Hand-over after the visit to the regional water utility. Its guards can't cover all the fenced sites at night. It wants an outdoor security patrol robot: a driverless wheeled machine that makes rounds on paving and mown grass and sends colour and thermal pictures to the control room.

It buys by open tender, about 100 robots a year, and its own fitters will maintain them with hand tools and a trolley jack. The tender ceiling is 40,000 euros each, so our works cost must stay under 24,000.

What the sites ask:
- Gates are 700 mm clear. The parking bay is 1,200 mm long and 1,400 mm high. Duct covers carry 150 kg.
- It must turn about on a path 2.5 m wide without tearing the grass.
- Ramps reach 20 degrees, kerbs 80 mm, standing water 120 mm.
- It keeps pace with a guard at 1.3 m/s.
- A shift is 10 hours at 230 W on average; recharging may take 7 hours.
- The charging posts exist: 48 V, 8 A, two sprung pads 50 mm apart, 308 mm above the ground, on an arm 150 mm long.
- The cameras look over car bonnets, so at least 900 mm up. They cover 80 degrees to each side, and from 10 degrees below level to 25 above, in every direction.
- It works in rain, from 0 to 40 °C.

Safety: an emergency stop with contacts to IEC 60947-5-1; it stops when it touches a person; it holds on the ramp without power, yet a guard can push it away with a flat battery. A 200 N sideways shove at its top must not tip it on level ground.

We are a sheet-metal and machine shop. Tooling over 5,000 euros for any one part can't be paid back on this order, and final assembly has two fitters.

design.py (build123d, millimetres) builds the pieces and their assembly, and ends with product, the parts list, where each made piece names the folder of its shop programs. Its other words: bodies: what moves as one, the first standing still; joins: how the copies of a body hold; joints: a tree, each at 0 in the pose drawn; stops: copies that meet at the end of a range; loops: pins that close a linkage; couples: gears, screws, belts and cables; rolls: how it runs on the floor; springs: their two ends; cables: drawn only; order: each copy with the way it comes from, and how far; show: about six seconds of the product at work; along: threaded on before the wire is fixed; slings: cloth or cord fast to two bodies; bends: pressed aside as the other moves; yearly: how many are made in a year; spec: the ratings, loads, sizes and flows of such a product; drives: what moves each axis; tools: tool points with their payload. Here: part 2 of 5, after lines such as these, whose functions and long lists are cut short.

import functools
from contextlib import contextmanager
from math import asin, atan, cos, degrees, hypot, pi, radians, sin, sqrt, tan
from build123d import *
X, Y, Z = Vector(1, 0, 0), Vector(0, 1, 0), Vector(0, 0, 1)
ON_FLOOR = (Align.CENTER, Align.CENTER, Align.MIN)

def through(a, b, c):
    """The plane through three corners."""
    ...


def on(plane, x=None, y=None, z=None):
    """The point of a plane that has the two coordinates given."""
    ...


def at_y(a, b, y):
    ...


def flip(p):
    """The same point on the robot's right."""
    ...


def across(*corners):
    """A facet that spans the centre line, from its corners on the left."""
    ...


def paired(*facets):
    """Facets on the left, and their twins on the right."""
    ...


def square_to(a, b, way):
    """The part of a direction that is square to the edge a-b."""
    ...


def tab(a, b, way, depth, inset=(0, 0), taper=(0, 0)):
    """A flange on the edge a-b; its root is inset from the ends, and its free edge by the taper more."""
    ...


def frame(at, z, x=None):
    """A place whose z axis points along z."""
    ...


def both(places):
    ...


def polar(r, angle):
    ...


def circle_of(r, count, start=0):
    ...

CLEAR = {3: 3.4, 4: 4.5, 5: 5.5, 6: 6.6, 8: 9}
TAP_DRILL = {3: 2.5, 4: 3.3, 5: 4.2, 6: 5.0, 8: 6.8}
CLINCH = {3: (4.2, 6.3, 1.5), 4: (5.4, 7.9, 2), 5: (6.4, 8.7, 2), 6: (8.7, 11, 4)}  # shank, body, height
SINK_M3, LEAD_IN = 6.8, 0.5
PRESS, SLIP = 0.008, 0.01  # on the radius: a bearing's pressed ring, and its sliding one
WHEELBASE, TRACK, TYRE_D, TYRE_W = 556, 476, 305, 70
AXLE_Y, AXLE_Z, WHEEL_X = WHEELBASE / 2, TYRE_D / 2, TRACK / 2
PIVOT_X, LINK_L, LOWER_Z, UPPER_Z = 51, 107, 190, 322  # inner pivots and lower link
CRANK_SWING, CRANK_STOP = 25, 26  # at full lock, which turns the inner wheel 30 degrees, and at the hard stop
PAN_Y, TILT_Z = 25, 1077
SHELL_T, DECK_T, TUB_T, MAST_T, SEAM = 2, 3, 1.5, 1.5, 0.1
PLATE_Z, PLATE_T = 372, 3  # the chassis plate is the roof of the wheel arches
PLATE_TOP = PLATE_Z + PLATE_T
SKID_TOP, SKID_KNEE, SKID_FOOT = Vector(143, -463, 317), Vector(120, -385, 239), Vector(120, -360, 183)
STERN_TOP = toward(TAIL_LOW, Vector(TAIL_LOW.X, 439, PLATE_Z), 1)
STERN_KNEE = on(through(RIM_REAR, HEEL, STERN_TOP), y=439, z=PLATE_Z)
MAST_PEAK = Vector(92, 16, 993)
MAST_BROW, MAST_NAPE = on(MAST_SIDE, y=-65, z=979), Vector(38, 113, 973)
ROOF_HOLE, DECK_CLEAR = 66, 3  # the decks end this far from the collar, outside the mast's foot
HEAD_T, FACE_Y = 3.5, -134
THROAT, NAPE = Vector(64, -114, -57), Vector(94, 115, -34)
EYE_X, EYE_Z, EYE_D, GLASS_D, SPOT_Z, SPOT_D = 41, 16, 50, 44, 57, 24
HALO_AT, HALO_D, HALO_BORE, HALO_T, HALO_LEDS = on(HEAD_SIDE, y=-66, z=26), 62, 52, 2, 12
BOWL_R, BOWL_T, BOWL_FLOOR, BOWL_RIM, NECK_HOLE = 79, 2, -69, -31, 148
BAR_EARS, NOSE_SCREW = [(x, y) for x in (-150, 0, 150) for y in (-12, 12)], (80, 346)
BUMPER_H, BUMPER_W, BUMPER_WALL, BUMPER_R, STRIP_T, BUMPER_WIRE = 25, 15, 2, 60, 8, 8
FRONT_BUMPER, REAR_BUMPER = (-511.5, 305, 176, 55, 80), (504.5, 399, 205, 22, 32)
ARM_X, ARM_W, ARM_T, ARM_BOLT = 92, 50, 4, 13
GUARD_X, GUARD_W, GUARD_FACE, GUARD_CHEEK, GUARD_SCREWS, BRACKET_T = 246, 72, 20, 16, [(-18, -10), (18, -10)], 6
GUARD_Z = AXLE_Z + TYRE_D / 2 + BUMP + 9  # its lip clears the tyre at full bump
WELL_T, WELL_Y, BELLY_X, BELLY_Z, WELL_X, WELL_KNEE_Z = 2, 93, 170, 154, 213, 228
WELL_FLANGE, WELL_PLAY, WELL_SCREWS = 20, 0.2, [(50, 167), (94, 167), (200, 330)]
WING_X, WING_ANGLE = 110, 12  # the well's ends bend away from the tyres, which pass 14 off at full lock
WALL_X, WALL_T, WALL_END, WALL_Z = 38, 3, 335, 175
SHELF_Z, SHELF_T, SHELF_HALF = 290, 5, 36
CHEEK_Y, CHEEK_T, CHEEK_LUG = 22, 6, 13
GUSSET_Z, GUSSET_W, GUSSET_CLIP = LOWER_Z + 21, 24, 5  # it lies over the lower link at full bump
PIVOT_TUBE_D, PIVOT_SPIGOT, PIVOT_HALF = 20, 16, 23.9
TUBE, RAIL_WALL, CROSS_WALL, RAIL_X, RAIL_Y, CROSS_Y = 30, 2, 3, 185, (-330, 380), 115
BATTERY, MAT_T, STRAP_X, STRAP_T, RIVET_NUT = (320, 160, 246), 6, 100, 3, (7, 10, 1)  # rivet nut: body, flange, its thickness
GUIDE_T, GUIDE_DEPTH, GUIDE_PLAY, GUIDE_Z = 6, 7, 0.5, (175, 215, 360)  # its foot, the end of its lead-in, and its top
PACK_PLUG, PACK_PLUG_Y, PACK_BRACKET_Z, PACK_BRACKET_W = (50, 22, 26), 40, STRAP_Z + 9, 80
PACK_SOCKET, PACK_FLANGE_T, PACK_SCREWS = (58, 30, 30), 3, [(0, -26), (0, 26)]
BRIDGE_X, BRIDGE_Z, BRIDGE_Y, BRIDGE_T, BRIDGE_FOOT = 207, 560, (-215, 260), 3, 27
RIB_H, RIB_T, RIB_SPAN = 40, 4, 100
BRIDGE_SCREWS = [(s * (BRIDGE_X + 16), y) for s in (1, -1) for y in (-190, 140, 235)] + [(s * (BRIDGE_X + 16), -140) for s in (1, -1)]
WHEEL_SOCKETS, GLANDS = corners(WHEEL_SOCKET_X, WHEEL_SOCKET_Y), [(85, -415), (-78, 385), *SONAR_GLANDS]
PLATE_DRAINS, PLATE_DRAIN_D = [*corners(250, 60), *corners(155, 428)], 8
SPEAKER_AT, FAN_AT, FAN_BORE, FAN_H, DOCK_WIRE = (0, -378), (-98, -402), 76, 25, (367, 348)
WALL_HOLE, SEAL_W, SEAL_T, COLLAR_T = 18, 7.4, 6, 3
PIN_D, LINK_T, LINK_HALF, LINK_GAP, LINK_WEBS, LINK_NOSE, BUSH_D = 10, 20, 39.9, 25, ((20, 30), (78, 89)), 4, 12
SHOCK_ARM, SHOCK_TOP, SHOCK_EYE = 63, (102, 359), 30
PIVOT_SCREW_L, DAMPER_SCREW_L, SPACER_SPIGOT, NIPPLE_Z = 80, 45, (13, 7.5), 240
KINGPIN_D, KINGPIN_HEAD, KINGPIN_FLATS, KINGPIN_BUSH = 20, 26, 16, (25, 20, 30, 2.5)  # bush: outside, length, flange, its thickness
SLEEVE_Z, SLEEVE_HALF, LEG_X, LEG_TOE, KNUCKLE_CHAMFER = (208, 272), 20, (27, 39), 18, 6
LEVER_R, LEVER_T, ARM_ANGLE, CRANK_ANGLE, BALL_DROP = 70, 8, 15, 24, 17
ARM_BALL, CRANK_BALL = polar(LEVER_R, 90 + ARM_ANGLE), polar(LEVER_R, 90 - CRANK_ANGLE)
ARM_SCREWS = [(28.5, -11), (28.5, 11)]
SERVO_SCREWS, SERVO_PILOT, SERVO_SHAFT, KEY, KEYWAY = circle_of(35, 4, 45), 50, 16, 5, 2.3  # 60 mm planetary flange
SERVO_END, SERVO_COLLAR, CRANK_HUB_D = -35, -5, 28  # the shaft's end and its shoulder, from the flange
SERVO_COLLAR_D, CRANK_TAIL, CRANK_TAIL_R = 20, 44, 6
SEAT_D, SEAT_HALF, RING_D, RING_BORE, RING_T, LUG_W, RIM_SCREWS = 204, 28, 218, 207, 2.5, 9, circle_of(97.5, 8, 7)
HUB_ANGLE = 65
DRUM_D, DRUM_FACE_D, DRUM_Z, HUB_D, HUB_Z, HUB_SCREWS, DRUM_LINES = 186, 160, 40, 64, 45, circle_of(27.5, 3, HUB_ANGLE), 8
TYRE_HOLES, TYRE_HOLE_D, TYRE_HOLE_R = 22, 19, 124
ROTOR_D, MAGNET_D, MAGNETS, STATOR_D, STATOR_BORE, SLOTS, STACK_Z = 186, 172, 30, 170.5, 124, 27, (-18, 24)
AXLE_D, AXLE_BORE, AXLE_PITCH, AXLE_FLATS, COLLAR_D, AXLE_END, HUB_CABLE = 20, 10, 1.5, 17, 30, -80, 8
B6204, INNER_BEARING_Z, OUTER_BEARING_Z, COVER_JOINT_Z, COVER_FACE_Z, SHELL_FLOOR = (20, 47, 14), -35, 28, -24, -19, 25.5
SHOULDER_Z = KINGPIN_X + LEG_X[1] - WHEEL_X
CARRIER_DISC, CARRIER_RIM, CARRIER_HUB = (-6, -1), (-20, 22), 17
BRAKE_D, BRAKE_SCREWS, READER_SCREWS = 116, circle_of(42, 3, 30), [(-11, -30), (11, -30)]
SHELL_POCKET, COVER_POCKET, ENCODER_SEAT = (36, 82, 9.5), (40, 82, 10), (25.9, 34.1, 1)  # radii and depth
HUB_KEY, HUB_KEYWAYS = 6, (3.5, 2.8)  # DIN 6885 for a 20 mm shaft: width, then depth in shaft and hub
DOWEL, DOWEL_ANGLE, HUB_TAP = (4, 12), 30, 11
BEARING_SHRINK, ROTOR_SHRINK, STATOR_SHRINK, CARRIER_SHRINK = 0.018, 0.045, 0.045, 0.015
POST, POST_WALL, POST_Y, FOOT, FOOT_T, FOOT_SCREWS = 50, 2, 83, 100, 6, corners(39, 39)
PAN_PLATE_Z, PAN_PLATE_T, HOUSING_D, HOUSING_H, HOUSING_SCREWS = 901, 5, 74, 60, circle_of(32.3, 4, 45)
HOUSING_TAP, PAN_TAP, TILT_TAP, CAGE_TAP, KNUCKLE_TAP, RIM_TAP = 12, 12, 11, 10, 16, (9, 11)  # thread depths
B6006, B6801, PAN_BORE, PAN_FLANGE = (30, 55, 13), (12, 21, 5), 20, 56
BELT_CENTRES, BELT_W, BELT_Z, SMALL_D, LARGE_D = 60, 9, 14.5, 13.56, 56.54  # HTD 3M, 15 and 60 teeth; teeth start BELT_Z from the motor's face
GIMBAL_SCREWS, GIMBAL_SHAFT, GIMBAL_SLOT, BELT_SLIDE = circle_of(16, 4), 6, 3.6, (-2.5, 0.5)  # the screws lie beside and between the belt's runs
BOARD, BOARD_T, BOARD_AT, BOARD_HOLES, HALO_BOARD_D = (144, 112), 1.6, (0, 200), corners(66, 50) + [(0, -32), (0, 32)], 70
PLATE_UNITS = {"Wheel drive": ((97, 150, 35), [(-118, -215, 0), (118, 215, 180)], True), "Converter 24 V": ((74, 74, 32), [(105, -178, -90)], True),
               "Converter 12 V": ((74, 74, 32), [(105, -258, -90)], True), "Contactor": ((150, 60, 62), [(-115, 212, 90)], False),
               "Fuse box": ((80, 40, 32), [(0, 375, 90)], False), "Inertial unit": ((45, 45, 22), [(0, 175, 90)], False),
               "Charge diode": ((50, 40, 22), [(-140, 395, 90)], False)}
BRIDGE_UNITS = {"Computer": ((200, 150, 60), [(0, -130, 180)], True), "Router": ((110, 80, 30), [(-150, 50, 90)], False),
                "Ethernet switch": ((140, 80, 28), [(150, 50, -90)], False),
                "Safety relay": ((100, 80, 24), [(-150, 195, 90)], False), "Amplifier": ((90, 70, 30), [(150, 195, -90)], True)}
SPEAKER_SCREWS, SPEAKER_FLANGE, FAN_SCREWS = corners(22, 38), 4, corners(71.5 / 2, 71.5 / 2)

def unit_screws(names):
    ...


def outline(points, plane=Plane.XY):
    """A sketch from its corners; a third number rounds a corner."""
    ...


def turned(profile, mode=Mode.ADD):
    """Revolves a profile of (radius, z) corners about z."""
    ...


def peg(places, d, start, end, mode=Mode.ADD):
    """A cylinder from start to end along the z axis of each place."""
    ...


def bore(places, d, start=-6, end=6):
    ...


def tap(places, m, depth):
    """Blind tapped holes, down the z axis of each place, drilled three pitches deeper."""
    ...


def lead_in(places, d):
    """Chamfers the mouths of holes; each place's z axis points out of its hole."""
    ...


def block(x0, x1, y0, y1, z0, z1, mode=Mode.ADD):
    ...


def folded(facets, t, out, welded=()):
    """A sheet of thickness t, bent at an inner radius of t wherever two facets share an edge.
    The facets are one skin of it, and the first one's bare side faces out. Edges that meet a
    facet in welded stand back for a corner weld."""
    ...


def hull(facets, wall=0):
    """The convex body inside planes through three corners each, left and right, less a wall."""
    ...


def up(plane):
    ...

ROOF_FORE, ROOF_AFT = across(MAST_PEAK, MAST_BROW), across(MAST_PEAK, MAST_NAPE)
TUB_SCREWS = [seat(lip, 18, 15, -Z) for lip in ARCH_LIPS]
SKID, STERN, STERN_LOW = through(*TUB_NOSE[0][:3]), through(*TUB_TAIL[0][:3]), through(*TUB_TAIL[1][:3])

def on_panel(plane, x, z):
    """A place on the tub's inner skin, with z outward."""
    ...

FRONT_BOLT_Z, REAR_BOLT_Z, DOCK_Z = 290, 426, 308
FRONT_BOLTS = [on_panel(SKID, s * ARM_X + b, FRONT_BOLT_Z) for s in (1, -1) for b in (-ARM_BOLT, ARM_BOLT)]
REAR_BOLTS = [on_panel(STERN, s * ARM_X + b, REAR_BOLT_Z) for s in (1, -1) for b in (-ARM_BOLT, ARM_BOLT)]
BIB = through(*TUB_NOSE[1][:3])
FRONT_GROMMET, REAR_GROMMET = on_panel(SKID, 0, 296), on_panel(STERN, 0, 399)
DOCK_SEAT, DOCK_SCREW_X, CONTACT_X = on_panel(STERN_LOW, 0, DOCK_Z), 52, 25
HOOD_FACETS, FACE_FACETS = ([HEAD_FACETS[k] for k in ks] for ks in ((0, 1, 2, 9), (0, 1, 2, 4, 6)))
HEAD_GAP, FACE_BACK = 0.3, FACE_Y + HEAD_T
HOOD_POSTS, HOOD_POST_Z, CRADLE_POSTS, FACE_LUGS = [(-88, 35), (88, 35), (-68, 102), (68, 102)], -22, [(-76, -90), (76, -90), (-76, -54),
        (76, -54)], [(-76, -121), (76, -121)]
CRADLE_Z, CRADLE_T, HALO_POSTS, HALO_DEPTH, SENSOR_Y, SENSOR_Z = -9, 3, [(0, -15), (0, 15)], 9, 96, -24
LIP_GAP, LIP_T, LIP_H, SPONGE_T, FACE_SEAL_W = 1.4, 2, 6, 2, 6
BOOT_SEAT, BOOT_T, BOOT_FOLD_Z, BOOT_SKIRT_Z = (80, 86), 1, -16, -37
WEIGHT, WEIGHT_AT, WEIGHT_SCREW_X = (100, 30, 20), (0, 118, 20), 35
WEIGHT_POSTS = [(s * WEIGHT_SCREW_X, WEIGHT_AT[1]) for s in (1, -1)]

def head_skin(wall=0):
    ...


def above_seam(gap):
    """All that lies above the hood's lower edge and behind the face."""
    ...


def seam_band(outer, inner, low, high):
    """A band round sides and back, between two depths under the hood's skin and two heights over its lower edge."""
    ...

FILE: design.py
def make_head_base():
    """A lip rises inside the hood, so that the seam sheds water outward; a ring round the neck takes the boot."""
    lip = HEAD_T + LIP_GAP
    with BuildPart() as p:
        add(head_skin())
        add(head_skin(HEAD_T), mode=Mode.SUBTRACT)
        add(above_seam(-HEAD_GAP / 2), mode=Mode.SUBTRACT)
        block(-130, 130, FACE_Y - 1, FACE_BACK + HEAD_GAP, -70, 100, Mode.SUBTRACT)
        with BuildPart(mode=Mode.PRIVATE) as posts:
            peg([(0, 0)], 2 * BOOT_SEAT[1], -60, BOWL_RIM)
            bore([(0, 0)], 2 * BOOT_SEAT[0], -60, BOWL_RIM)
            add(seam_band(1, lip + LIP_T, -4, -HEAD_GAP / 2))
            add(seam_band(lip, lip + LIP_T, -1, LIP_H))
            peg(WEIGHT_POSTS, 11, -60, WEIGHT_AT[2])
            peg(HOOD_POSTS, 14, -60, HOOD_POST_Z)
            peg(CRADLE_POSTS, 11, -60, CRADLE_Z)
            peg([(-14, SENSOR_Y), (14, SENSOR_Y)], 9, -60, SENSOR_Z)
            add(head_skin(HEAD_T / 2), mode=Mode.INTERSECT)
        add(posts.part)
        bore([(0, 0)], NECK_HOLE, -70, -20)
        bore(HOOD_POSTS, CLEAR[4], -70, 0)
        bore(HOOD_POSTS, 8.5, -70, HOOD_POST_Z - 4)
        bore(CRADLE_POSTS, 5, CRADLE_Z - 12, CRADLE_Z)
        bore(WEIGHT_POSTS, 5, WEIGHT_AT[2] - 12, WEIGHT_AT[2])
        bore([(-14, SENSOR_Y), (14, SENSOR_Y)], 4, SENSOR_Z - 8, SENSOR_Z)
    return p.part


EYES, SPOT = [frame((s * EYE_X, FACE_Y, EYE_Z), -Y) for s in (1, -1)], frame((0, FACE_Y, SPOT_Z), -Y)


def make_head_face():
    with BuildPart() as p:
        add(head_skin())
        block(-130, 130, FACE_BACK, 160, -70, 100, Mode.SUBTRACT)
        for x, y in FACE_LUGS:
            block(x - 6, x + 6, FACE_BACK - 1, y + 6, CRADLE_Z - 12, CRADLE_Z)
        bore(FACE_LUGS, 5, CRADLE_Z - 10, CRADLE_Z)
        bore(EYES, EYE_D + 0.3, -2, 1)
        bore(EYES, GLASS_D - 4)
        bore([SPOT], SPOT_D + 0.3, -2, 1)
        bore([SPOT], 18.3)
    return p.part


def make_face_seal():
    """Glued behind the face, all round; drawn free, for hood and base squeeze it from 4 mm to 2.8"""
    with BuildPart() as p:
        add(hull(FACE_FACETS, HEAD_T - 1.2))
        add(hull(FACE_FACETS, HEAD_T + 2.8), mode=Mode.SUBTRACT)
        block(-130, 130, FACE_BACK, FACE_BACK + FACE_SEAL_W, -70, 100, Mode.INTERSECT)
    return p.part


def make_seam_seal():
    """Glued round the base's lip; drawn free, for the hood squeezes it by 30%"""
    return seam_band(HEAD_T + LIP_GAP - SPONGE_T, HEAD_T + LIP_GAP, HEAD_GAP / 2, LIP_H)


def make_neck_boot():
    """A rolling fold from inside the bowl's rim to the head's base: it keeps the head shut at every tilt"""
    ball, (near, far), t = BOWL_R - BOWL_T, BOOT_SEAT, BOOT_T
    rim = on_ball(ball, BOWL_RIM * ball / BOWL_R)
    middle, r = (rim[0] + near) / 2, (near - rim[0]) / 2
    with BuildPart() as p:
        with BuildSketch(Plane.XZ):
            with BuildLine():
                Polyline((near, BOOT_FOLD_Z), (near, BOWL_RIM), (far, BOWL_RIM), (far, BOWL_RIM + t), (near + t, BOWL_RIM + t), (near + t, BOOT_FOLD_Z))
                ThreePointArc((near + t, BOOT_FOLD_Z), (middle, BOOT_FOLD_Z + r + t), (rim[0] - t, BOOT_FOLD_Z))
                Polyline((rim[0] - t, BOOT_FOLD_Z), (rim[0] - t, rim[1]), on_ball(ball - t, BOOT_SKIRT_Z), on_ball(ball, BOOT_SKIRT_Z))
                ThreePointArc(on_ball(ball, BOOT_SKIRT_Z), on_ball(ball, BOOT_SKIRT_Z + 3), rim)
                Line(rim, (rim[0], BOOT_FOLD_Z))
                ThreePointArc((rim[0], BOOT_FOLD_Z), (middle, BOOT_FOLD_Z + r), (near, BOOT_FOLD_Z))
            make_face()
        revolve(axis=Axis.Z)
    return p.part


def make_head_weight():
    """Balances the cameras about the tilt axis, so that the head stays where it is without power"""
    with BuildPart() as p:
        Box(*WEIGHT, align=ON_FLOOR)
        bore([(-WEIGHT_SCREW_X, 0), (WEIGHT_SCREW_X, 0)], CLEAR[4], 0, WEIGHT[2])
    return p.part


def make_neck_wiper():
    """Lines the hole in the head's base, and keeps grit and driven spray off the boot"""
    with BuildPart() as p:
        add(hull([[THROAT, flip(THROAT), NAPE]]))
        add(hull([[THROAT, flip(THROAT), NAPE]], HEAD_T), mode=Mode.SUBTRACT)
        peg([(0, 0)], NECK_HOLE, -70, 0, Mode.INTERSECT)
        Sphere(BOWL_R - 0.4, mode=Mode.SUBTRACT)
    return p.part


def make_roof_lip():
    """A flat rubber ring as it lies over the roof's ridge; its bore stands 0.5 off the pan shaft, under the neck's spacer and over the V-ring"""
    ridge = [(c.Y, c.Z + MAST_T / up(through(*f[:3])).Z) for c, f in ((MAST_BROW, ROOF_FORE), (MAST_PEAK, ROOF_AFT), (MAST_NAPE, ROOF_AFT))]
    with BuildPart() as p:
        extrude(outline(ridge + [(y, z + 1.5) for y, z in ridge[::-1]], Plane.YZ), 50, both=True)
        peg([(0, PAN_Y)], ROOF_HOLE + 16, 900, TILT_Z, Mode.INTERSECT)
        bore([(0, PAN_Y)], PAN_FLANGE + 1, 900, TILT_Z)
    return p.part


def make_light_ring():
    with BuildPart() as p:
        with BuildSketch():
            Circle(HALO_D / 2)
            Circle(HALO_BORE / 2, mode=Mode.SUBTRACT)
        extrude(amount=HALO_T)
    return p.part


# ================================================================ Chassis: inside the tub

STERN_EDGE = on(STERN, x=0, z=PLATE_Z).Y
PLATE_OUTLINE = [(216, STERN_EDGE), (243, 412), (266, 177), (274, -176), (251, -366), (161, -472)]
PLATE_FLANGE = 130
PLATE_NUTS = unit_screws(PLATE_UNITS) + [Pos(*at, PLATE_TOP) * Pos(*c) for at, holes in ((SPEAKER_AT, SPEAKER_SCREWS), (FAN_AT, FAN_SCREWS)) for c in holes]


def make_main_plate():
    """Cut out for the battery and the steering servos, with drains, and grilles under speaker and fan; its tail flange takes the rear bumper."""
    deck = across(*[Vector(x, y, PLATE_Z) for x, y in PLATE_OUTLINE])
    with BuildPart() as p:
        add(folded([deck, tab(deck[0], deck[-1], STERN_TOP - STERN_KNEE, 70, [deck[0].X - PLATE_FLANGE] * 2)], PLATE_T, -Z))
        with BuildSketch(Plane.XY.offset(PLATE_Z)):
            RectangleRounded(BATTERY[0] + 6, BATTERY[1] + 6, 10)
            with Locations((0, -AXLE_Y), (0, AXLE_Y)):
                RectangleRounded(66, 66, 4)
            with Locations(SPEAKER_AT), Locations(*[c for r, count in ((11, 6), (22, 12), (33, 16)) for c in circle_of(r, count)]):
                Circle(3.5)
            for y in range(-30, 31, 10):
                with Locations((FAN_AT[0], FAN_AT[1] + y)):
                    SlotOverall(round(sqrt(FAN_BORE ** 2 - 4 * y ** 2)), 7)
            with Locations(*PLATE_DRAINS):
                Circle(PLATE_DRAIN_D / 2)
        extrude(amount=PLATE_T, mode=Mode.SUBTRACT)
        top = Pos(0, 0, PLATE_TOP)
        bore(PLATE_NUTS, CLINCH[4][0])
        bore([*both(TUB_SCREWS), *[top * Pos(*c) for c in BRIDGE_SCREWS]], CLINCH[5][0])
        bore([top * Pos(*c) for c in WHEEL_SOCKETS + GLANDS], 16.3)
        bore(REAR_BOLTS, CLINCH[6][0])
        bore([REAR_GROMMET], 12)
    return p.part


def make_edge_seal():
    """Runs round the main plate from one end of its flange to the other; drawn free, for the tub squeezes it by a fifth."""
    def rim(tail):
        return across(Vector(PLATE_FLANGE + 1, tail), at_y(*map(Vector, PLATE_OUTLINE[:2]), tail), *map(Vector, PLATE_OUTLINE[1:]))

    lean = Y.get_angle(square_to(STERN_KNEE, flip(STERN_KNEE), STERN_TOP - STERN_KNEE))
    inner, root = rim(STERN_EDGE - 2 * PLATE_T * tan(radians(lean / 2))), rim(STERN_EDGE - 6)
    outward = [(b - a).normalized().cross(-Z) for a, b in zip(root, root[1:])]
    outer = [p + (u + v) * (SEAL_W / (1 + u.dot(v))) for p, u, v in zip(root, outward[:1] + outward, outward + outward[-1:])]
    with BuildPart() as p:
        extrude(outline([(c.X, c.Y) for c in inner + outer[::-1]]), SEAL_T)
    return p.part


def make_servo_collar():
    """Closes the main plate round a steering servo; its lip is cut 0.7 a side under the servo's size."""
    with BuildPart() as p:
        with BuildSketch():
            RectangleRounded(84, 84, 8)
            RectangleRounded(58.6, 58.6, 5, mode=Mode.SUBTRACT)
        extrude(amount=COLLAR_T)
    return p.part


WELL, WELL_HALF = [(BELLY_X, BELLY_Z), (WELL_X, WELL_KNEE_Z), (WELL_X, PLATE_Z - 1)], WELL_Y + 2 * WELL_T + WELL_PLAY
BULKHEAD = [(BELLY_X - 3, BELLY_Z + 4.5), (WELL_X - 4.5, WELL_KNEE_Z + 2), (WELL_X - 4.5, PLATE_Z)]  # clear of the well's bends


def well_end(x, z, depth=0):
    """A point of the well's rear end, this deep under its outer skin."""
    root = WING_X - depth * tan(radians(WING_ANGLE / 2))
    return Vector(x, WELL_HALF - depth - max(abs(x) - root, 0) * tan(radians(WING_ANGLE)), z)


def ahead(p):
    """The same point at the well's front end."""
    return Vector(p.X, -p.Y, p.Z)


WELL_SEATS = both([frame(well_end(x, z), polar(1, 90 - WING_ANGLE * (x > WING_X))) for x, z in WELL_SCREWS])
BULKHEAD_DEPTH = WELL_T + WELL_PLAY


def make_battery_well():
    """A trough between the axles, whose foot is the belly. Its flanges are screwed to the bulkheads, so it comes down with the battery in it;
    it drains at its open corners."""
    root, foot, knee, rim = (well_end(*c) for c in ((WING_X, BELLY_Z), *WELL))
    belly, walls = across(ahead(root), ahead(foot), foot, root), [[ahead(a), ahead(b), b, a] for a, b in ((foot, knee), (knee, rim))]
    flanges = [tab(root, flip(root), Z, WELL_FLANGE, (4, 4)), *paired(*(tab(a, b, well_end(WING_X, knee.Z) - knee, WELL_FLANGE, (4, 4), mitre)
                                                                      for a, b, mitre in ((foot, knee, (11, 5)), (knee, rim, (5, 0)))))]
    with BuildPart() as p:
        add(folded([belly, *paired(*walls), *flanges, *([ahead(c) for c in f] for f in flanges)], WELL_T, -Z))
        bore([Rot(0, 0, turn) * s for s in WELL_SEATS for turn in (0, 180)], 6)
    return p.part


def make_bulkhead():
    root = WING_X - BULKHEAD_DEPTH * tan(radians(WING_ANGLE / 2))
    wing = [well_end(x, z, BULKHEAD_DEPTH) for x, z in ((root, BULKHEAD[0][1]), *BULKHEAD, (root, PLATE_Z))]
    with BuildPart() as p:
        add(folded([across(wing[0], wing[-1]), *paired(wing)], WELL_T, Y))
        bore(WELL_SEATS, CLINCH[5][0], -8, 0)
    return p.part


def make_battery_guide():
    """A rib on each bulkhead: it enters a groove of the rising pack, and leads the pack's plug into its socket."""
    (foot, knee, top), edge = GUIDE_Z, BATTERY[1] / 2 - GUIDE_DEPTH
    with BuildPart() as p:
        extrude(outline([(WELL_Y, foot), (WELL_Y, top), (edge, top, 3), (edge, knee, 10), (WELL_Y - 6, foot, 2)], Plane.YZ), GUIDE_T / 2, both=True)
    return p.part


PACK_SEAT = Pos(0, PACK_PLUG_Y, PACK_BRACKET_Z)


def make_socket_bracket():
    """Reaches from the rear cross tube over the battery, and holds its socket."""
    heel = Vector(PACK_BRACKET_W / 2, CROSS_Y - TUBE / 2, PACK_BRACKET_Z)
    with BuildPart() as p:
        add(folded([across(heel, Vector(heel.X, PACK_PLUG_Y - 36, heel.Z)), tab(heel, flip(heel), -Z, 30)], PLATE_T, Z))
        with BuildSketch(Plane(PACK_SEAT)):
            RectangleRounded(PACK_PLUG[0] + 6, PACK_PLUG[1] + 6, 3)
        extrude(amount=-PLATE_T, mode=Mode.SUBTRACT)
        bore([PACK_SEAT * Pos(*c) for c in PACK_SCREWS], CLINCH[4][0])
    return p.part


def axle_wall(end, wires=()):
    """Origin under the axle line; y runs toward the battery, and the far end follows the tub."""
    inner, notch = AXLE_Y - WELL_Y - WELL_T, [(28, WALL_Z), (28, SHELF_Z - 4, 6), (88, SHELF_Z - 4, 6), (88, WALL_Z)]  # for the crank and the tie rod
    with BuildPart() as p:
        extrude(outline([*notch, (inner, WALL_Z), (inner, PLATE_Z), *[(AXLE_Y - y, z) for y, z in end]], Plane.YZ), WALL_T)
        for y, z in wires:
            bore([frame((0, AXLE_Y - y, z), X)], WALL_HOLE)
    return p.part


def make_front_wall():
    return axle_wall([(440, PLATE_Z), (440, 304), (378, 242), (348, WALL_Z)])


def make_rear_wall():
    return axle_wall([(432, PLATE_Z), (WALL_END + 5, 230), (WALL_END + 5, WALL_Z)], [DOCK_WIRE])


def make_axle_end():
    with BuildPart() as p:
        Box(2 * (WALL_X - WALL_T), SHELF_Z - WALL_Z, WALL_T, align=ON_FLOOR)
    return p.part


def make_servo_shelf():
    with BuildPart() as p:
        Box(2 * (WALL_X - WALL_T), 2 * SHELF_HALF, SHELF_T, align=ON_FLOOR)
        bore([(0, 0)], SERVO_PILOT + 0.3)
        bore(SERVO_SCREWS, CLEAR[5])
    return p.part


CHEEK_PINS = [(PIVOT_X, LOWER_Z), (PIVOT_X, UPPER_Z), SHOCK_TOP]


def make_cheek():
    """A pair of these carries the two pivot tubes and the damper's top eye."""
    lug, (x, z) = PIVOT_X + CHEEK_LUG, SHOCK_TOP
    with BuildPart() as p:
        extrude(outline([(WALL_X, LOWER_Z - 15), (lug, LOWER_Z - 15, 10), (lug, z - CHEEK_LUG, 6), (x + CHEEK_LUG, z - CHEEK_LUG, 10),
                         (x + CHEEK_LUG, PLATE_Z), (WALL_X, PLATE_Z)], Plane.XZ), CHEEK_T / 2, both=True)
        bore([frame((x, 0, z), Y) for x, z in CHEEK_PINS[:2]], PIVOT_SPIGOT + 0.2)
        bore([frame((x, 0, z), Y)], PIN_D)
    return p.part


PIVOT_TUBE = [(PIN_D / 2 + LEAD_IN, PIVOT_HALF), (PIVOT_SPIGOT / 2 - 0.3, PIVOT_HALF), (PIVOT_SPIGOT / 2, PIVOT_HALF - 0.3),
              (PIVOT_SPIGOT / 2, CHEEK_Y - CHEEK_T), (PIVOT_TUBE_D / 2, CHEEK_Y - CHEEK_T)]


def make_cheek_gusset():
    """Ties the outer cheek to the axle's end, so that the lower link's pull and push don't bend the wall. Its clipped corner clears the cheek's weld."""
    x, y, toe, end = WALL_X, -CHEEK_Y, WALL_X + GUSSET_W, AXLE_Y - WALL_END
    with BuildPart() as p:
        extrude(outline([(x + GUSSET_CLIP, y), (toe, y), (toe, y - GUSSET_CLIP), (x + GUSSET_CLIP, end), (x, end), (x, y - GUSSET_CLIP)]),
                CHEEK_T / 2, both=True)
    return p.part


def make_pivot_tube():
    """Its shoulders space the cheeks for welding, and its turned ends are what the link's bushes bear on."""
    with BuildPart() as p:
        turned([*PIVOT_TUBE, *[(r, -z) for r, z in PIVOT_TUBE[::-1]], (PIN_D / 2, LEAD_IN - PIVOT_HALF), (PIN_D / 2, PIVOT_HALF - LEAD_IN)])
    return p.part


def square_tube(size, wall, length):
    with BuildSketch() as section:
        RectangleRounded(size, size, wall + 1)
        RectangleRounded(size - 2 * wall, size - 2 * wall, 1, mode=Mode.SUBTRACT)
    extrude(section.sketch, length / 2, both=True)


RAIL_L, CROSS_L, POST_L = RAIL_Y[1] - RAIL_Y[0], 2 * RAIL_X - TUBE, PAN_PLATE_Z - BRIDGE_Z - FOOT_T


def make_rail():
    with BuildPart() as p:
        square_tube(TUBE, RAIL_WALL, RAIL_L)
    return p.part


def make_cross_tube():
    with BuildPart() as p:
        square_tube(TUBE, CROSS_WALL, CROSS_L)
        bore([frame((0, TUBE / 2, z), Y) for z in (-STRAP_X, STRAP_X)], RIVET_NUT[0], -5, 1)
    return p.part


def make_battery_strap():
    with BuildPart() as p:
        with BuildSketch():
            RectangleRounded(30, 2 * CROSS_Y + 24, 4)
        extrude(amount=STRAP_T)
        bore([(0, -CROSS_Y), (0, CROSS_Y)], CLEAR[5])
    return p.part


def make_battery_mat():
    with BuildPart() as p:
        with BuildSketch():
            RectangleRounded(*BATTERY[:2], 8)
        extrude(amount=MAT_T)
    return p.part


HANGER_KNEE = on(SKID, x=118, z=307)


def make_bumper_hanger():
    low, knee = on(SKID, x=HANGER_KNEE.X, z=272), HANGER_KNEE
    with BuildPart() as p:
        add(folded([across(low, knee), across(knee, Vector(knee.X, knee.Y, PLATE_Z))], PLATE_T, -Y))
        bore(FRONT_BOLTS, CLINCH[6][0])
        with Locations(FRONT_GROMMET):  # a window for the bumper's lead
            Box(30, 14, 12, mode=Mode.SUBTRACT)
    return p.part


def make_nose_lug():
    """Stands out from the hanger, and takes a screw under the light bar."""
    x, z = NOSE_SCREW
    top, heel = (on(BIB, x=10, z=z + rise) for rise in (8, -12))
    with BuildPart() as p:
        add(folded([across(top, heel), across(heel, Vector(heel.X, HANGER_KNEE.Y, heel.Z))], PLATE_T, -Y))
        bore([on_panel(BIB, 0, z)], 4)
    return p.part


def make_guard_bracket():
    with BuildPart() as p:
        block(-BRACKET_T, 0, -GUARD_W / 2 + 4, GUARD_W / 2 - 4, 2 - GUARD_FACE, 0)
        bore([frame((0, y, z), X) for y, z in GUARD_SCREWS], 5, -BRACKET_T, 0)
    return p.part


def make_pivot_guard():
    """Keeps the tyre's spray off the upper pivot."""
    face = [Vector(TUB_T, s * GUARD_W / 2, z) for s, z in ((-1, -GUARD_FACE), (1, -GUARD_FACE), (1, -1), (-1, -1))]
    lip = tab(face[0], face[1], Vector(-1, 0, -1), (PLATE_Z - GUARD_Z - GUARD_FACE) * sqrt(2), (3, 3))
    with BuildPart() as p:
        add(folded([face, lip, *(tab(face[low], face[high], -X, GUARD_CHEEK, (1.5, 0)) for low, high in ((1, 2), (0, 3)))], TUB_T, X))
        bore([frame((0, y, z), X) for y, z in GUARD_SCREWS], CLEAR[5])
    return p.part


BRIDGE_SLOT = (0, -5)


def make_bridge():
    """A hat over the battery that carries the computers and the mast post."""
    y0, y1 = BRIDGE_Y
    top = across(Vector(BRIDGE_X, y0, BRIDGE_Z), Vector(BRIDGE_X, y1, BRIDGE_Z))
    wall = tab(top[0], top[1], -Z, BRIDGE_Z - PLATE_TOP - BRIDGE_T)
    leg = [wall, tab(wall[2], wall[3], X, BRIDGE_FOOT)]
    with BuildPart() as p:
        add(folded([top, *leg, *([flip(c) for c in f] for f in leg)], BRIDGE_T, Z))
        with BuildSketch(Plane.YZ):
            with Locations(((y0 + y1) / 2, (BRIDGE_Z + PLATE_TOP) / 2)), GridLocations(150, 0, 3, 1):
                RectangleRounded(115, 115, 15)
        extrude(amount=BRIDGE_X + 1, both=True, mode=Mode.SUBTRACT)
        with BuildSketch(Plane.XY.offset(BRIDGE_Z)):
            with Locations(BRIDGE_SLOT):
                SlotOverall(150, 44)
            with Locations((-88, 195), (88, 195)):
                SlotOverall(70, 24, rotation=90)
        extrude(amount=-BRIDGE_T, mode=Mode.SUBTRACT)
        bore(unit_screws(BRIDGE_UNITS), CLINCH[4][0])
        bore([(x, y, PLATE_TOP) for x, y in BRIDGE_SCREWS], 6.5)
        bore([(x, POST_Y + y, BRIDGE_Z) for x, y in FOOT_SCREWS], CLINCH[6][0])
        bore([(BOARD_AT[0] + x, BOARD_AT[1] + y, BRIDGE_Z) for x, y in BOARD_HOLES], 4.2)
    return p.part


def make_bridge_rib():
    """Two of these lead the mast's bending into the bridge's walls."""
    half, nick = BRIDGE_X - BRIDGE_T - 0.2, BRIDGE_T + 1
    side = [(half - nick, 0), (half, -nick), (half, -RIB_H)]
    with BuildPart() as p:
        extrude(outline(side + [(-x, z) for x, z in side[::-1]], Plane.XZ), RIB_T / 2, both=True)
    return p.part


# ================================================================ Bumpers and dock contacts

def bumper_ends(bumper):
    """The far end of the bend and the tube's end, for a bumper whose middle is at the origin and whose ends turn to +y."""
    _, _, half, sweep_angle, tail = bumper
    bend = Vector(half + BUMPER_R * sin(radians(sweep_angle)), BUMPER_R * (1 - cos(radians(sweep_angle))))
    return bend, bend + Vector(polar(tail, sweep_angle))


def bumper_path(bumper):
    (bend, end), start = bumper_ends(bumper), Vector(bumper[2], 0)
    arcs = [Edge.make_tangent_arc(start, X, bend), Edge.make_tangent_arc(flip(start), -X, flip(bend))]
    return Wire([Edge.make_line(flip(end), flip(bend)), arcs[1], Edge.make_line(flip(start), start), arcs[0], Edge.make_line(bend, end)])


def bumper_end(bumper):
    bend, end = bumper_ends(bumper)
    return frame(end, end - bend, (end - bend).cross(Z))


def bumper_tube(bumper):
    with BuildPart() as p:
        with BuildSketch(Plane(bumper_end(bumper))):
            RectangleRounded(BUMPER_W, BUMPER_H, BUMPER_WALL + 1)
            RectangleRounded(BUMPER_W - 2 * BUMPER_WALL, BUMPER_H - 2 * BUMPER_WALL, 1, mode=Mode.SUBTRACT)
        sweep(path=bumper_path(bumper))
        bore([frame((0, 0, 0), Y)], BUMPER_WIRE, -10, 10)  # for the switch strip's lead
    return p.part


def switch_strip(bumper):
    with BuildPart() as p:
        sweep(outline([(BUMPER_W / 2, -11.5), (BUMPER_W / 2 + STRIP_T, -11.5, 3), (BUMPER_W / 2 + STRIP_T, 11.5, 3), (BUMPER_W / 2, 11.5)],
                      Plane(bumper_end(bumper))), bumper_path(bumper))
    return p.part


def make_front_bumper():
    return bumper_tube(FRONT_BUMPER)


def make_rear_bumper():
    return bumper_tube(REAR_BUMPER)


def make_front_strip():
    return switch_strip(FRONT_BUMPER)


def make_rear_strip():
    return switch_strip(REAR_BUMPER)


def make_tube_plug():
    with BuildPart() as p:
        with BuildSketch():
            RectangleRounded(BUMPER_W, BUMPER_H, 3)
        extrude(amount=4)
        with BuildSketch():
            RectangleRounded(BUMPER_W - 2 * BUMPER_WALL + 0.08, BUMPER_H - 2 * BUMPER_WALL + 0.08, 1)  # over its ribs
        extrude(amount=-14)
    return p.part


def bumper_arm(bumper, bolts, z, way, foot):
    skin = Plane(bolts[0] * Pos(0, 0, TUB_T))
    root = on(skin, x=ARM_W / 2, z=z)
    flat = across(root, Vector(root.X, bumper[0] - BUMPER_W / 2 * (1 if root.Y > 0 else -1), z))
    with BuildPart() as p:
        add(folded([flat, tab(root, flip(root), way, foot)], ARM_T, Z * -way.Z))
        bore([Pos(-ARM_X, 0, 0) * b for b in bolts[:2]], CLEAR[6], -1, 8)
    return p.part


def make_front_arm():
    return bumper_arm(FRONT_BUMPER, FRONT_BOLTS, FRONT_BUMPER[1] + 7, SKID_KNEE - SKID_TOP, 44)


def make_rear_arm():
    return bumper_arm(REAR_BUMPER, REAR_BOLTS, REAR_BUMPER[1] - 7, STERN_TOP - STERN_KNEE, 48)


DOCK_Y, DOCK_HALF, DOCK_SPAN, DOCK_WALL = 425, 62, (255, 273, 338), 4
CONTACTS = [frame((s * CONTACT_X, DOCK_Y, DOCK_Z), Y) for s in (1, -1)]
DOCK_SCREWS = [DOCK_SEAT * Pos(s * DOCK_SCREW_X, 0) for s in (1, -1)]

def make_contact_holder():
    skin, (low, knee, high) = Plane(DOCK_SEAT * Pos(0, 0, TUB_T)), DOCK_SPAN
    with BuildPart() as p:
        extrude(outline([(on(skin, x=0, z=low).Y, low), (DOCK_Y, knee, 2), (DOCK_Y, high, 2), (on(skin, x=0, z=high).Y, high)], Plane.YZ), DOCK_HALF,
                both=True)
        hollow = [(on(skin, x=0, z=low + 6).Y - 2, low + 5), (DOCK_Y - DOCK_WALL, knee + 3), (DOCK_Y - DOCK_WALL, high - DOCK_WALL),
                  (on(skin, x=0, z=low).Y, high - DOCK_WALL)]
        extrude(outline(hollow, Plane.YZ), DOCK_HALF - DOCK_WALL, both=True, mode=Mode.SUBTRACT)
        peg(DOCK_SCREWS, 14, TUB_T, TUB_T + 14)
        bore(CONTACTS, 6.3, -DOCK_WALL, 1)
        bore(DOCK_SCREWS, 5, 0, TUB_T + 11)
    return p.part


CONTACT = [(0, 3), (10, 3), (11, 2), (11, 0), (3, 0), (3, -14.4), (2.4, -15), (0, -15)]


def make_contact():
    with BuildPart() as p:
        turned(CONTACT)
    return p.part


# ================================================================ Suspension and steering: all but the upper pivot is behind the wheels

LINK_EYES, LINK_FILLET = [(0, BUSH_D), (LINK_L, BUSH_D), (SHOCK_ARM, PIN_D)], 5.5


def link_plan():
    """A ladder: two cheeks and two webs, with the damper in the window between them."""
    (a, b), (c, d) = LINK_WEBS
    half = [(a, LINK_GAP, LINK_FILLET), (-LINK_T / 2, LINK_GAP), (-LINK_T / 2, LINK_HALF), (LINK_L + LINK_T / 2, LINK_HALF),
            (LINK_L + LINK_T / 2, LINK_GAP), (d, LINK_GAP, LINK_FILLET)]
    window = [(b, -LINK_GAP), (c, -LINK_GAP), (c, LINK_GAP), (b, LINK_GAP)]
    return outline(half + [(x, -y, *r) for x, y, *r in half[::-1]]), outline([(*corner, LINK_FILLET) for corner in window])


def make_link():
    rim, window = link_plan()
    with BuildPart() as p:
        extrude(rim, LINK_T / 2, both=True)
        extrude(window, LINK_T / 2, both=True, mode=Mode.SUBTRACT)
        ends = p.edges().filter_by(Axis.Y).group_by(Axis.X)
        chamfer(ends[0] + ends[-1], LINK_NOSE)
        for x, d in LINK_EYES:
            bore([frame((x, 0, 0), Y)], d, -LINK_HALF, LINK_HALF)
            lead_in([frame((x, s * LINK_HALF, 0), Y * s) for s in (1, -1)], d)
    return p.part


KINGPIN_SEAT = SLEEVE_Z[1] + KINGPIN_BUSH[3] + 0.1
KINGPIN_CLIP = SLEEVE_Z[0] - KINGPIN_BUSH[3] - 0.1
KINGPIN = [(0, UPPER_Z + 12), (KINGPIN_HEAD / 2 - 2, UPPER_Z + 12), (KINGPIN_HEAD / 2, UPPER_Z + 10), (KINGPIN_HEAD / 2, KINGPIN_SEAT),
           (9.98, KINGPIN_SEAT), (9.98, KINGPIN_CLIP), (9.5, KINGPIN_CLIP),
           (9.5, KINGPIN_CLIP - 1.3), (9.98, KINGPIN_CLIP - 1.3), (9.98, LOWER_Z - 11), (8.98, LOWER_Z - 12), (0, LOWER_Z - 12)]
KINGPIN_FLAT_Z = (LOWER_Z + 10, UPPER_Z - 11)
KINGPIN_MOUTHS = [frame((0, s * KINGPIN_FLATS / 2, z), Y * s) for z in (LOWER_Z, UPPER_Z) for s in (1, -1)]


def make_kingpin():
    with BuildPart() as p:
        turned(KINGPIN)
        for side in (1, -1):
            block(-20, 20, side * KINGPIN_FLATS / 2, side * 20, 0, KINGPIN_FLAT_Z[0], Mode.SUBTRACT)
            block(-20, 20, side * KINGPIN_FLATS / 2, side * 20, KINGPIN_FLAT_Z[1], 400, Mode.SUBTRACT)
        bore([frame((0, 0, z), Y) for z in (LOWER_Z, UPPER_Z)], SPACER_SPIGOT[0], -20, 20)
        lead_in(KINGPIN_MOUTHS, SPACER_SPIGOT[0])
    return p.part


def sleeve(bore_d, d, length, edge=0.3):
    """The profile of a plain spacer."""
    a, b = bore_d / 2, d / 2
    return [(a, length), (b - edge, length), (b, length - edge), (b, 0), (a, 0)]


SPACER_L, SPACER_D, SPACER_FIT = LINK_GAP - 1 - KINGPIN_FLATS / 2 - 0.1, 16, SPACER_SPIGOT[0] / 2 + 0.015
PIVOT_SPACER = [(PIN_D / 2 + LEAD_IN, SPACER_L), (SPACER_D / 2 - 0.3, SPACER_L), (SPACER_D / 2, SPACER_L - 0.3), (SPACER_D / 2, 0), (SPACER_FIT, 0),
                (SPACER_FIT, 0.3 - SPACER_SPIGOT[1]), (SPACER_FIT - 0.3, -SPACER_SPIGOT[1]), (PIN_D / 2, -SPACER_SPIGOT[1]),
                (PIN_D / 2, SPACER_L - LEAD_IN)]


def make_pivot_spacer():
    """Its spigot is pressed into the kingpin's eye, so that the kingpin goes between the links in one piece."""
    with BuildPart() as p:
        turned(PIVOT_SPACER)
    return p.part


KNUCKLE = [(-SLEEVE_HALF, SLEEVE_Z[1]), (-SLEEVE_HALF, SLEEVE_Z[0]), (LEG_X[0], SLEEVE_Z[0], 8), (LEG_X[0], AXLE_Z - LEG_TOE),
           (LEG_X[1], AXLE_Z - LEG_TOE), (LEG_X[1], SLEEVE_Z[1])]
AXLE_SOCKET = (AXLE_FLATS + 0.1, AXLE_D + 0.1, 3.2)
NIPPLE_SEAT = frame((0, -SLEEVE_HALF, NIPPLE_Z), -Y)
SLEEVE_MOUTHS = [frame((0, 0, SLEEVE_Z[0]), -Z), frame((0, 0, SLEEVE_Z[1]), Z)]


def make_knuckle():
    """A sleeve round the kingpin, and a leg whose socket keys the axle's flats."""
    with BuildPart() as p:
        extrude(outline(KNUCKLE, Plane.XZ), SLEEVE_HALF, both=True)
        chamfer(p.edges().filter_by(Axis.Z).group_by(Axis.X)[0], KNUCKLE_CHAMFER)
        bore([(0, 0)], KINGPIN_BUSH[0], SLEEVE_Z[0] - 10, SLEEVE_Z[1])
        lead_in(SLEEVE_MOUTHS, KINGPIN_BUSH[0])
        tap([(x, y, SLEEVE_Z[1]) for x, y in ARM_SCREWS], 8, KNUCKLE_TAP)
        bore([NIPPLE_SEAT], 6, -SLEEVE_HALF, 1)  # grease enters between the bushes
        with BuildSketch(Plane.YZ), Locations((0, AXLE_Z)):
            RectangleRounded(*AXLE_SOCKET)
        extrude(amount=LEG_X[1], mode=Mode.SUBTRACT)
    return p.part


def make_steering_arm():
    """Its waist clears the coil spring at full lock. Turned over, it serves the other side."""
    x, y = ARM_BALL
    with BuildPart() as p:
        extrude(outline([(LEG_X[1], -22, 5), (LEG_X[1], 22, 5), (13, 26, 12), (x + 8, y + 14, 10), (x - 14, y + 8, 10), (-15, 24, 15), (-21, 9, 20),
                         (-21, -22, 20)]), LEVER_T / 2, both=True)
        bore([(0, 0)], KINGPIN_BUSH[2] + 0.4)
        bore(ARM_SCREWS, CLEAR[8])
        bore([ARM_BALL], 8)
    return p.part


def make_crank():
    """The corners of its tail are the lock stops: they meet the axle's walls."""
    (x, y), (run, rise) = CRANK_BALL, polar(1, CRANK_STOP)
    tail = (WALL_X - WALL_T - CRANK_TAIL_R - CRANK_TAIL * rise) / run + CRANK_TAIL_R
    half = [(tail, -CRANK_TAIL - CRANK_TAIL_R, CRANK_TAIL_R), (tail, -30, 10), (22, -14, 20), (22, 14, 20), (13, 40, 12), (x + 13, y - 5, 8), (x + 7, y + 11, 8)]
    with BuildPart() as p:
        extrude(outline(half + [(-a, b, r) for a, b, r in half[::-1]]), LEVER_T)
        bore([(0, 0)], CRANK_HUB_D + 0.2, 0, LEVER_T)
        bore([(x, y), (-x, y)], 8, 0, LEVER_T)
    return p.part


HUB_TOP, HUB_FOOT = (SHELF_Z + SHELF_T - SLEEVE_Z[1] + z for z in (SERVO_COLLAR, SERVO_END - 1))
CRANK_HUB = [(SERVO_SHAFT / 2 + LEAD_IN, HUB_TOP), (CRANK_HUB_D / 2 - LEAD_IN, HUB_TOP), (CRANK_HUB_D / 2, HUB_TOP - LEAD_IN), (CRANK_HUB_D / 2, 0),
             (CRANK_HUB_D / 2 + 2, 0),
             (CRANK_HUB_D / 2 + 2, HUB_FOOT), (SERVO_SHAFT / 2, HUB_FOOT), (SERVO_SHAFT / 2, HUB_TOP - LEAD_IN)]


def make_crank_hub():
    """Bears on the whole length of the servo's key; z = 0 is the crank's underside."""
    with BuildPart() as p:
        turned(CRANK_HUB)
        block(0, SERVO_SHAFT / 2 + KEYWAY, -KEY / 2, KEY / 2, HUB_FOOT, HUB_TOP, Mode.SUBTRACT)  # keyway, DIN 6885
    return p.part


# ================================================================ Hub motor

WHEEL_SEAT, JOURNAL, ROTOR_SEAT = B6204[1] / 2 - BEARING_SHRINK, AXLE_D / 2 - SLIP, ROTOR_D / 2  # radii
WHEEL_SHELL = [(20.5, HUB_Z), (HUB_D / 2, HUB_Z), (HUB_D / 2, DRUM_Z), (DRUM_FACE_D / 2, DRUM_Z), (DRUM_D / 2, SEAT_HALF + RING_T),
               (DRUM_D / 2, SEAT_HALF), (SEAT_D / 2, SEAT_HALF),
               (SEAT_D / 2, COVER_JOINT_Z), (ROTOR_SEAT + 0.5, COVER_JOINT_Z), (ROTOR_SEAT, COVER_JOINT_Z + 1), (ROTOR_SEAT, STACK_Z[1]),
               (90, STACK_Z[1]), (88.5, SHELL_FLOOR),
               (24, SHELL_FLOOR), (WHEEL_SEAT, SHELL_FLOOR + LEAD_IN), (WHEEL_SEAT, OUTER_BEARING_Z + B6204[2]),
               (20.5, OUTER_BEARING_Z + B6204[2])]
DRUM_LINE, DRUM_DIMPLE = (38, 72, 2, 0.5), (polar(62, 110), 4, 1)  # lines on the drum: radii, width, depth; its dimple: place, width, depth
BRAKE_HEX = SHELL_POCKET[0] * sqrt(3)  # across flats
COVER_DOWEL, COVER_DOWEL_Z = polar(97.5, DOWEL_ANGLE), COVER_JOINT_Z - 3.5
ROTOR_DOWEL = frame((*polar(SEAT_D / 2, DOWEL_ANGLE), STACK_Z[1] - 3.5), (*polar(1, DOWEL_ANGLE), 0))


def ring_pocket(pocket, z, way):
    with BuildSketch(Plane.XY.offset(z)) as ring:
        Circle(pocket[1])
        Circle(pocket[0], mode=Mode.SUBTRACT)
    extrude(ring.sketch, way * pocket[2], mode=Mode.SUBTRACT)


def brake_hexagon(play=0):
    """The shell's boss on which the brake's discs float; its corners lie at the hub's screws."""
    return outline([(*c, 2) for c in circle_of((BRAKE_HEX + play) / sqrt(3), 6, HUB_ANGLE)])


def make_wheel_shell():
    (inner, outer, width, depth), (dimple, dimple_d, dimple_depth) = DRUM_LINE, DRUM_DIMPLE
    with BuildPart() as p:
        turned(WHEEL_SHELL)
        with BuildSketch(Plane.XY.offset(SHELL_FLOOR)):
            Circle(SHELL_POCKET[1])
            add(brake_hexagon(), mode=Mode.SUBTRACT)
        extrude(amount=SHELL_POCKET[2], mode=Mode.SUBTRACT)
        tap([(x, y, SEAT_HALF) for x, y in RIM_SCREWS], 4, RIM_TAP[0])
        tap([frame((x, y, COVER_JOINT_Z), -Z) for x, y in RIM_SCREWS], 4, RIM_TAP[1])
        bore(HUB_SCREWS, TAP_DRILL[4], SHELL_FLOOR - 1, HUB_Z)
        bore(HUB_SCREWS, 4, HUB_Z - HUB_TAP, HUB_Z)
        bore([COVER_DOWEL], DOWEL[0], COVER_JOINT_Z, COVER_DOWEL_Z + DOWEL[1] + 1)
        bore([ROTOR_DOWEL], DOWEL[0], -DOWEL[1], 1)
        with BuildSketch(Plane.XY.offset(DRUM_Z)):
            with PolarLocations((inner + outer) / 2, DRUM_LINES):
                SlotCenterToCenter(outer - inner, width)
        extrude(amount=-depth, mode=Mode.SUBTRACT)
        ring_pocket((outer - width / 2, outer + width / 2 + 0.2, depth), DRUM_Z, -1)
        bore([dimple], dimple_d, DRUM_Z - dimple_depth, DRUM_Z)
    return p.part


O_RING_Z, SPIGOT_R, SEAL_BORE = -21.5, ROTOR_SEAT - 0.03, 40
WHEEL_COVER = [(24, COVER_FACE_Z), (SPIGOT_R - 0.5, COVER_FACE_Z), (SPIGOT_R, COVER_FACE_Z - 0.5), (SPIGOT_R, O_RING_Z + 1), (91.8, O_RING_Z + 1),
               (91.8, O_RING_Z - 1), (SPIGOT_R, O_RING_Z - 1), (SPIGOT_R, COVER_JOINT_Z),
               (SEAT_D / 2, COVER_JOINT_Z), (SEAT_D / 2, -SEAT_HALF), (DRUM_D / 2, -SEAT_HALF), (DRUM_D / 2, -30), (DRUM_FACE_D / 2, -34), (32, -34),
               (28, -40), (SEAL_BORE / 2, -40), (SEAL_BORE / 2, INNER_BEARING_Z), (WHEEL_SEAT, INNER_BEARING_Z), (WHEEL_SEAT, COVER_FACE_Z - LEAD_IN)]


def make_wheel_cover():
    """A pin clocks it, and with it the encoder's ring, to the rotor."""
    with BuildPart() as p:
        turned(WHEEL_COVER)
        ring_pocket(COVER_POCKET, COVER_FACE_Z, -1)
        ring_pocket(ENCODER_SEAT, COVER_FACE_Z, -1)
        bore(RIM_SCREWS, CLEAR[4], -30, -20)
        bore([COVER_DOWEL], DOWEL[0] + 0.1, -30, -20)
    return p.part


def make_rim_ring():
    """Keeps the tyre's bead on the drum, by eight lugs."""
    with BuildPart() as p:
        with BuildSketch():
            Circle(RING_D / 2)
            Circle(RING_BORE / 2, mode=Mode.SUBTRACT)
            with PolarLocations(DRUM_D / 2 + 0.3, len(RIM_SCREWS), 7):
                RectangleRounded(13, LUG_W, 1.5, align=(Align.MIN, Align.CENTER))
        extrude(amount=RING_T)
        bore(RIM_SCREWS, CLEAR[4])
    return p.part


HUB_CAP = [(0, 5.5), (10, 5.5), (11.5, 4), (20, 4), (21.5, 2.5), (HUB_D / 2 - 1, 2.5), (HUB_D / 2, 1.5), (HUB_D / 2, 0), (0, 0)]


def make_hub_cap():
    with BuildPart() as p:
        turned(HUB_CAP)
        bore(HUB_SCREWS, CLEAR[4])
    return p.part


CLIP_Z = OUTER_BEARING_Z + B6204[2]
AXLE = [(0, HUB_Z - 0.4), (9.5, HUB_Z - 0.4), (JOURNAL, HUB_Z - 0.9), (JOURNAL, CLIP_Z + 1.3), (9.5, CLIP_Z + 1.3), (9.5, CLIP_Z), (JOURNAL, CLIP_Z),
        (JOURNAL, INNER_BEARING_Z), (COLLAR_D / 2 - 1, INNER_BEARING_Z), (COLLAR_D / 2, INNER_BEARING_Z - 1),
        (COLLAR_D / 2, SHOULDER_Z), (AXLE_D / 2, SHOULDER_Z), (AXLE_D / 2, AXLE_END + 1), (AXLE_D / 2 - 1, AXLE_END),
        (AXLE_BORE / 2, AXLE_END), (AXLE_BORE / 2, -7), (0, -4)]
AXLE_THREAD, AXLE_KEY, WIRE_SLOT = (AXLE_END, -50), (11, 32), (-12, 16, AXLE_BORE)  # key: middle, length; slot: middle, length, width


def side_slot(side, z, length, width, start):
    """A round-ended slot along z, cut in from the +x or -x side down to start."""
    with BuildSketch(Plane.YZ.offset(side * start)) as slot, Locations((0, z)):
        SlotOverall(length, width, rotation=90)
    extrude(slot.sketch, side * 20, mode=Mode.SUBTRACT)


def make_axle():
    """Its nut clamps the collar to the knuckle with about 160 N m of friction; the flats clock it and back that up."""
    with BuildPart() as p:
        turned(AXLE)
        for side in (1, -1):
            block(side * AXLE_FLATS / 2, side * 20, -20, 20, AXLE_END, SHOULDER_Z, Mode.SUBTRACT)
        side_slot(1, *AXLE_KEY, HUB_KEY, AXLE_D / 2 - HUB_KEYWAYS[0])
        side_slot(-1, *WIRE_SLOT, 0.5)
    return p.part


CARRIER_Z = INNER_BEARING_Z + B6204[2]
STATOR_SEAT, CARRIER_BORE, CARRIER_LIP = STATOR_BORE / 2 + STATOR_SHRINK, JOURNAL - CARRIER_SHRINK, STATOR_BORE / 2 + 2.5
CARRIER = [(10.5, OUTER_BEARING_Z), (14, OUTER_BEARING_Z), (14, OUTER_BEARING_Z - 1), (CARRIER_HUB, OUTER_BEARING_Z - 1), (CARRIER_HUB, CARRIER_RIM[1]),
           (STATOR_SEAT - 0.5, CARRIER_RIM[1]), (STATOR_SEAT, CARRIER_RIM[1] - 1), (STATOR_SEAT, STACK_Z[0]), (CARRIER_LIP, STACK_Z[0]),
           (CARRIER_LIP, CARRIER_RIM[0]), (14, CARRIER_RIM[0]), (14, CARRIER_Z), (10.5, CARRIER_Z), (CARRIER_BORE, CARRIER_Z + LEAD_IN),
           (CARRIER_BORE, OUTER_BEARING_Z - LEAD_IN)]
CARRIER_CUP, BRAKE_WIRE, CARRIER_WIRE = (CARRIER_HUB, BRAKE_D / 2 + 1), (-44, 0), 11


def make_stator_carrier():
    """A cup round the brake. It is shrunk and keyed on the axle, and the stator is shrunk on it against its lip."""
    with BuildPart() as p:
        turned(CARRIER)
        ring_pocket((*CARRIER_CUP, CARRIER_RIM[1] - CARRIER_DISC[1]), CARRIER_RIM[1], -1)
        ring_pocket((*CARRIER_CUP, CARRIER_DISC[0] - CARRIER_RIM[0]), CARRIER_RIM[0], 1)
        block(0, AXLE_D / 2 + HUB_KEYWAYS[1], -HUB_KEY / 2, HUB_KEY / 2, -30, 30, Mode.SUBTRACT)
        bore([frame((0, 0, WIRE_SLOT[0]), -X)], CARRIER_WIRE, 5, CARRIER_LIP)
        bore(BRAKE_SCREWS, CLEAR[5], *CARRIER_DISC)
        bore([BRAKE_WIRE], 8, *CARRIER_DISC)
        bore(READER_SCREWS, 3, *CARRIER_DISC)
    return p.part


def make_tyre():
    """Its bead is drawn as moulded: 2% under its seat, and 2 mm wider than the rim rings leave it."""
    bead, edge, crown_z, shoulder = SEAT_D / 2 - 2.1, RING_D / 2 + 0.3, 33, 138
    crown_r = (crown_z ** 2 + (AXLE_Z - shoulder) ** 2) / (2 * (AXLE_Z - shoulder))

    def tread(angle, z):
        lean = asin(z / crown_r)
        out = Vector(*polar(cos(lean), angle), sin(lean))
        return Vector(*polar(AXLE_Z - crown_r, angle), 0) + out * crown_r, out

    pitch, grooves = 360 / TYRE_HOLES, []
    for side, shift in ((1, 0), (-1, 0.5)):  # a zigzag on each side of the crown and sipes to the shoulder
        for (u0, z0), (u1, z1) in (((0, 4), (0.5, 11)), ((0.5, 11), (1, 4)), ((0.55, 15), (0.85, 31)), ((0.05, 13), (0.35, 31))):
            (a, n), (b, m) = tread((u0 + shift) * pitch, side * z0), tread((u1 + shift) * pitch, side * z1)
            grooves.append(frame((a + b) / 2, (n + m) - (b - a).normalized() * (n + m).dot((b - a).normalized()),
                                 b - a) * Solid.make_box((b - a).length + 1, 2, 6, Plane((-(b - a).length / 2 - 0.5, -1, -1.5))))
    with BuildPart() as p:
        with BuildSketch(Plane.XZ):
            with BuildLine():
                wall = [(shoulder, crown_z), (TYRE_HOLE_R, TYRE_W / 2), (edge + 1, 32), (edge, SEAT_HALF + 1), (bead, SEAT_HALF + 1)]
                Polyline(*wall, *[(r, -z) for r, z in wall[::-1]])
                ThreePointArc((shoulder, -crown_z), (AXLE_Z, 0), (shoulder, crown_z))
            make_face()
        revolve(axis=Axis.Z)
        with BuildSketch():
            with PolarLocations(TYRE_HOLE_R, TYRE_HOLES):
                Circle(TYRE_HOLE_D / 2)
            with PolarLocations(TYRE_HOLE_R + 8, TYRE_HOLES, pitch / 2):
                RegularPolygon(3.6, 3, rotation=180)
            with PolarLocations(TYRE_HOLE_R - 8, TYRE_HOLES, pitch / 2):
                RegularPolygon(2.6, 3)
        extrude(amount=TYRE_W, both=True, mode=Mode.SUBTRACT)
        add([Rot(0, 0, k * pitch) * g for k in range(TYRE_HOLES) for g in grooves], mode=Mode.SUBTRACT)
    return p.part


# ================================================================ Mast post, pan and tilt: all but the bowl, its spacer and the bezels is inside

def make_mast_post():
    with BuildPart() as p:
        square_tube(POST, POST_WALL, POST_L)
    return p.part


def make_post_foot():
    with BuildPart() as p:
        with BuildSketch():
            RectangleRounded(FOOT, FOOT, 8)
        extrude(amount=FOOT_T)
        bore(FOOT_SCREWS, CLEAR[6], 0, FOOT_T)
        bore([(0, 0)], 30, 0, FOOT_T)
    return p.part


def motor_slots(place, t):
    """Slots for a gimbal servo's pilot and screws; they tension the belt along x."""
    slack, taut = BELT_SLIDE
    with BuildSketch(Plane(place * Pos((slack + taut) / 2, 0))) as slots:
        SlotCenterToCenter(taut - slack, 16.4)
        SlotCenterToCenter(2 * GIMBAL_SCREWS[0][0] + taut - slack, GIMBAL_SLOT)
        with Locations(*GIMBAL_SCREWS[1::2]):
            SlotCenterToCenter(taut - slack, GIMBAL_SLOT)
    extrude(slots.sketch, t, mode=Mode.SUBTRACT)


def make_pan_plate():
    back = POST_Y - PAN_Y + POST / 2 + 6
    with BuildPart() as p:
        extrude(outline([(-42, -41, 15), (45, -41, 10), (84, -21, 12), (84, 22, 12), (32, back, 6), (-32, back, 6), (-42, 30, 10)]), PAN_PLATE_T)
        bore([(0, 0)], 49, 0, PAN_PLATE_T)
        bore(HOUSING_SCREWS, CLEAR[4], 0, PAN_PLATE_T)
        motor_slots(Pos(BELT_CENTRES, 0), PAN_PLATE_T)
    return p.part


PAN_SEAT, PAN_JOURNAL = B6006[1] / 2 - PRESS, B6006[0] / 2 + PRESS / 2  # radii that take a 6006 bearing
PAN_HOUSING = [(28, HOUSING_H), (HOUSING_D / 2 - 1, HOUSING_H), (HOUSING_D / 2, HOUSING_H - 1), (HOUSING_D / 2, 0), (28, 0), (PAN_SEAT, LEAD_IN),
               (PAN_SEAT, B6006[2]), (24.5, B6006[2]),
               (24.5, HOUSING_H - B6006[2]), (PAN_SEAT, HOUSING_H - B6006[2]), (PAN_SEAT, HOUSING_H - LEAD_IN)]
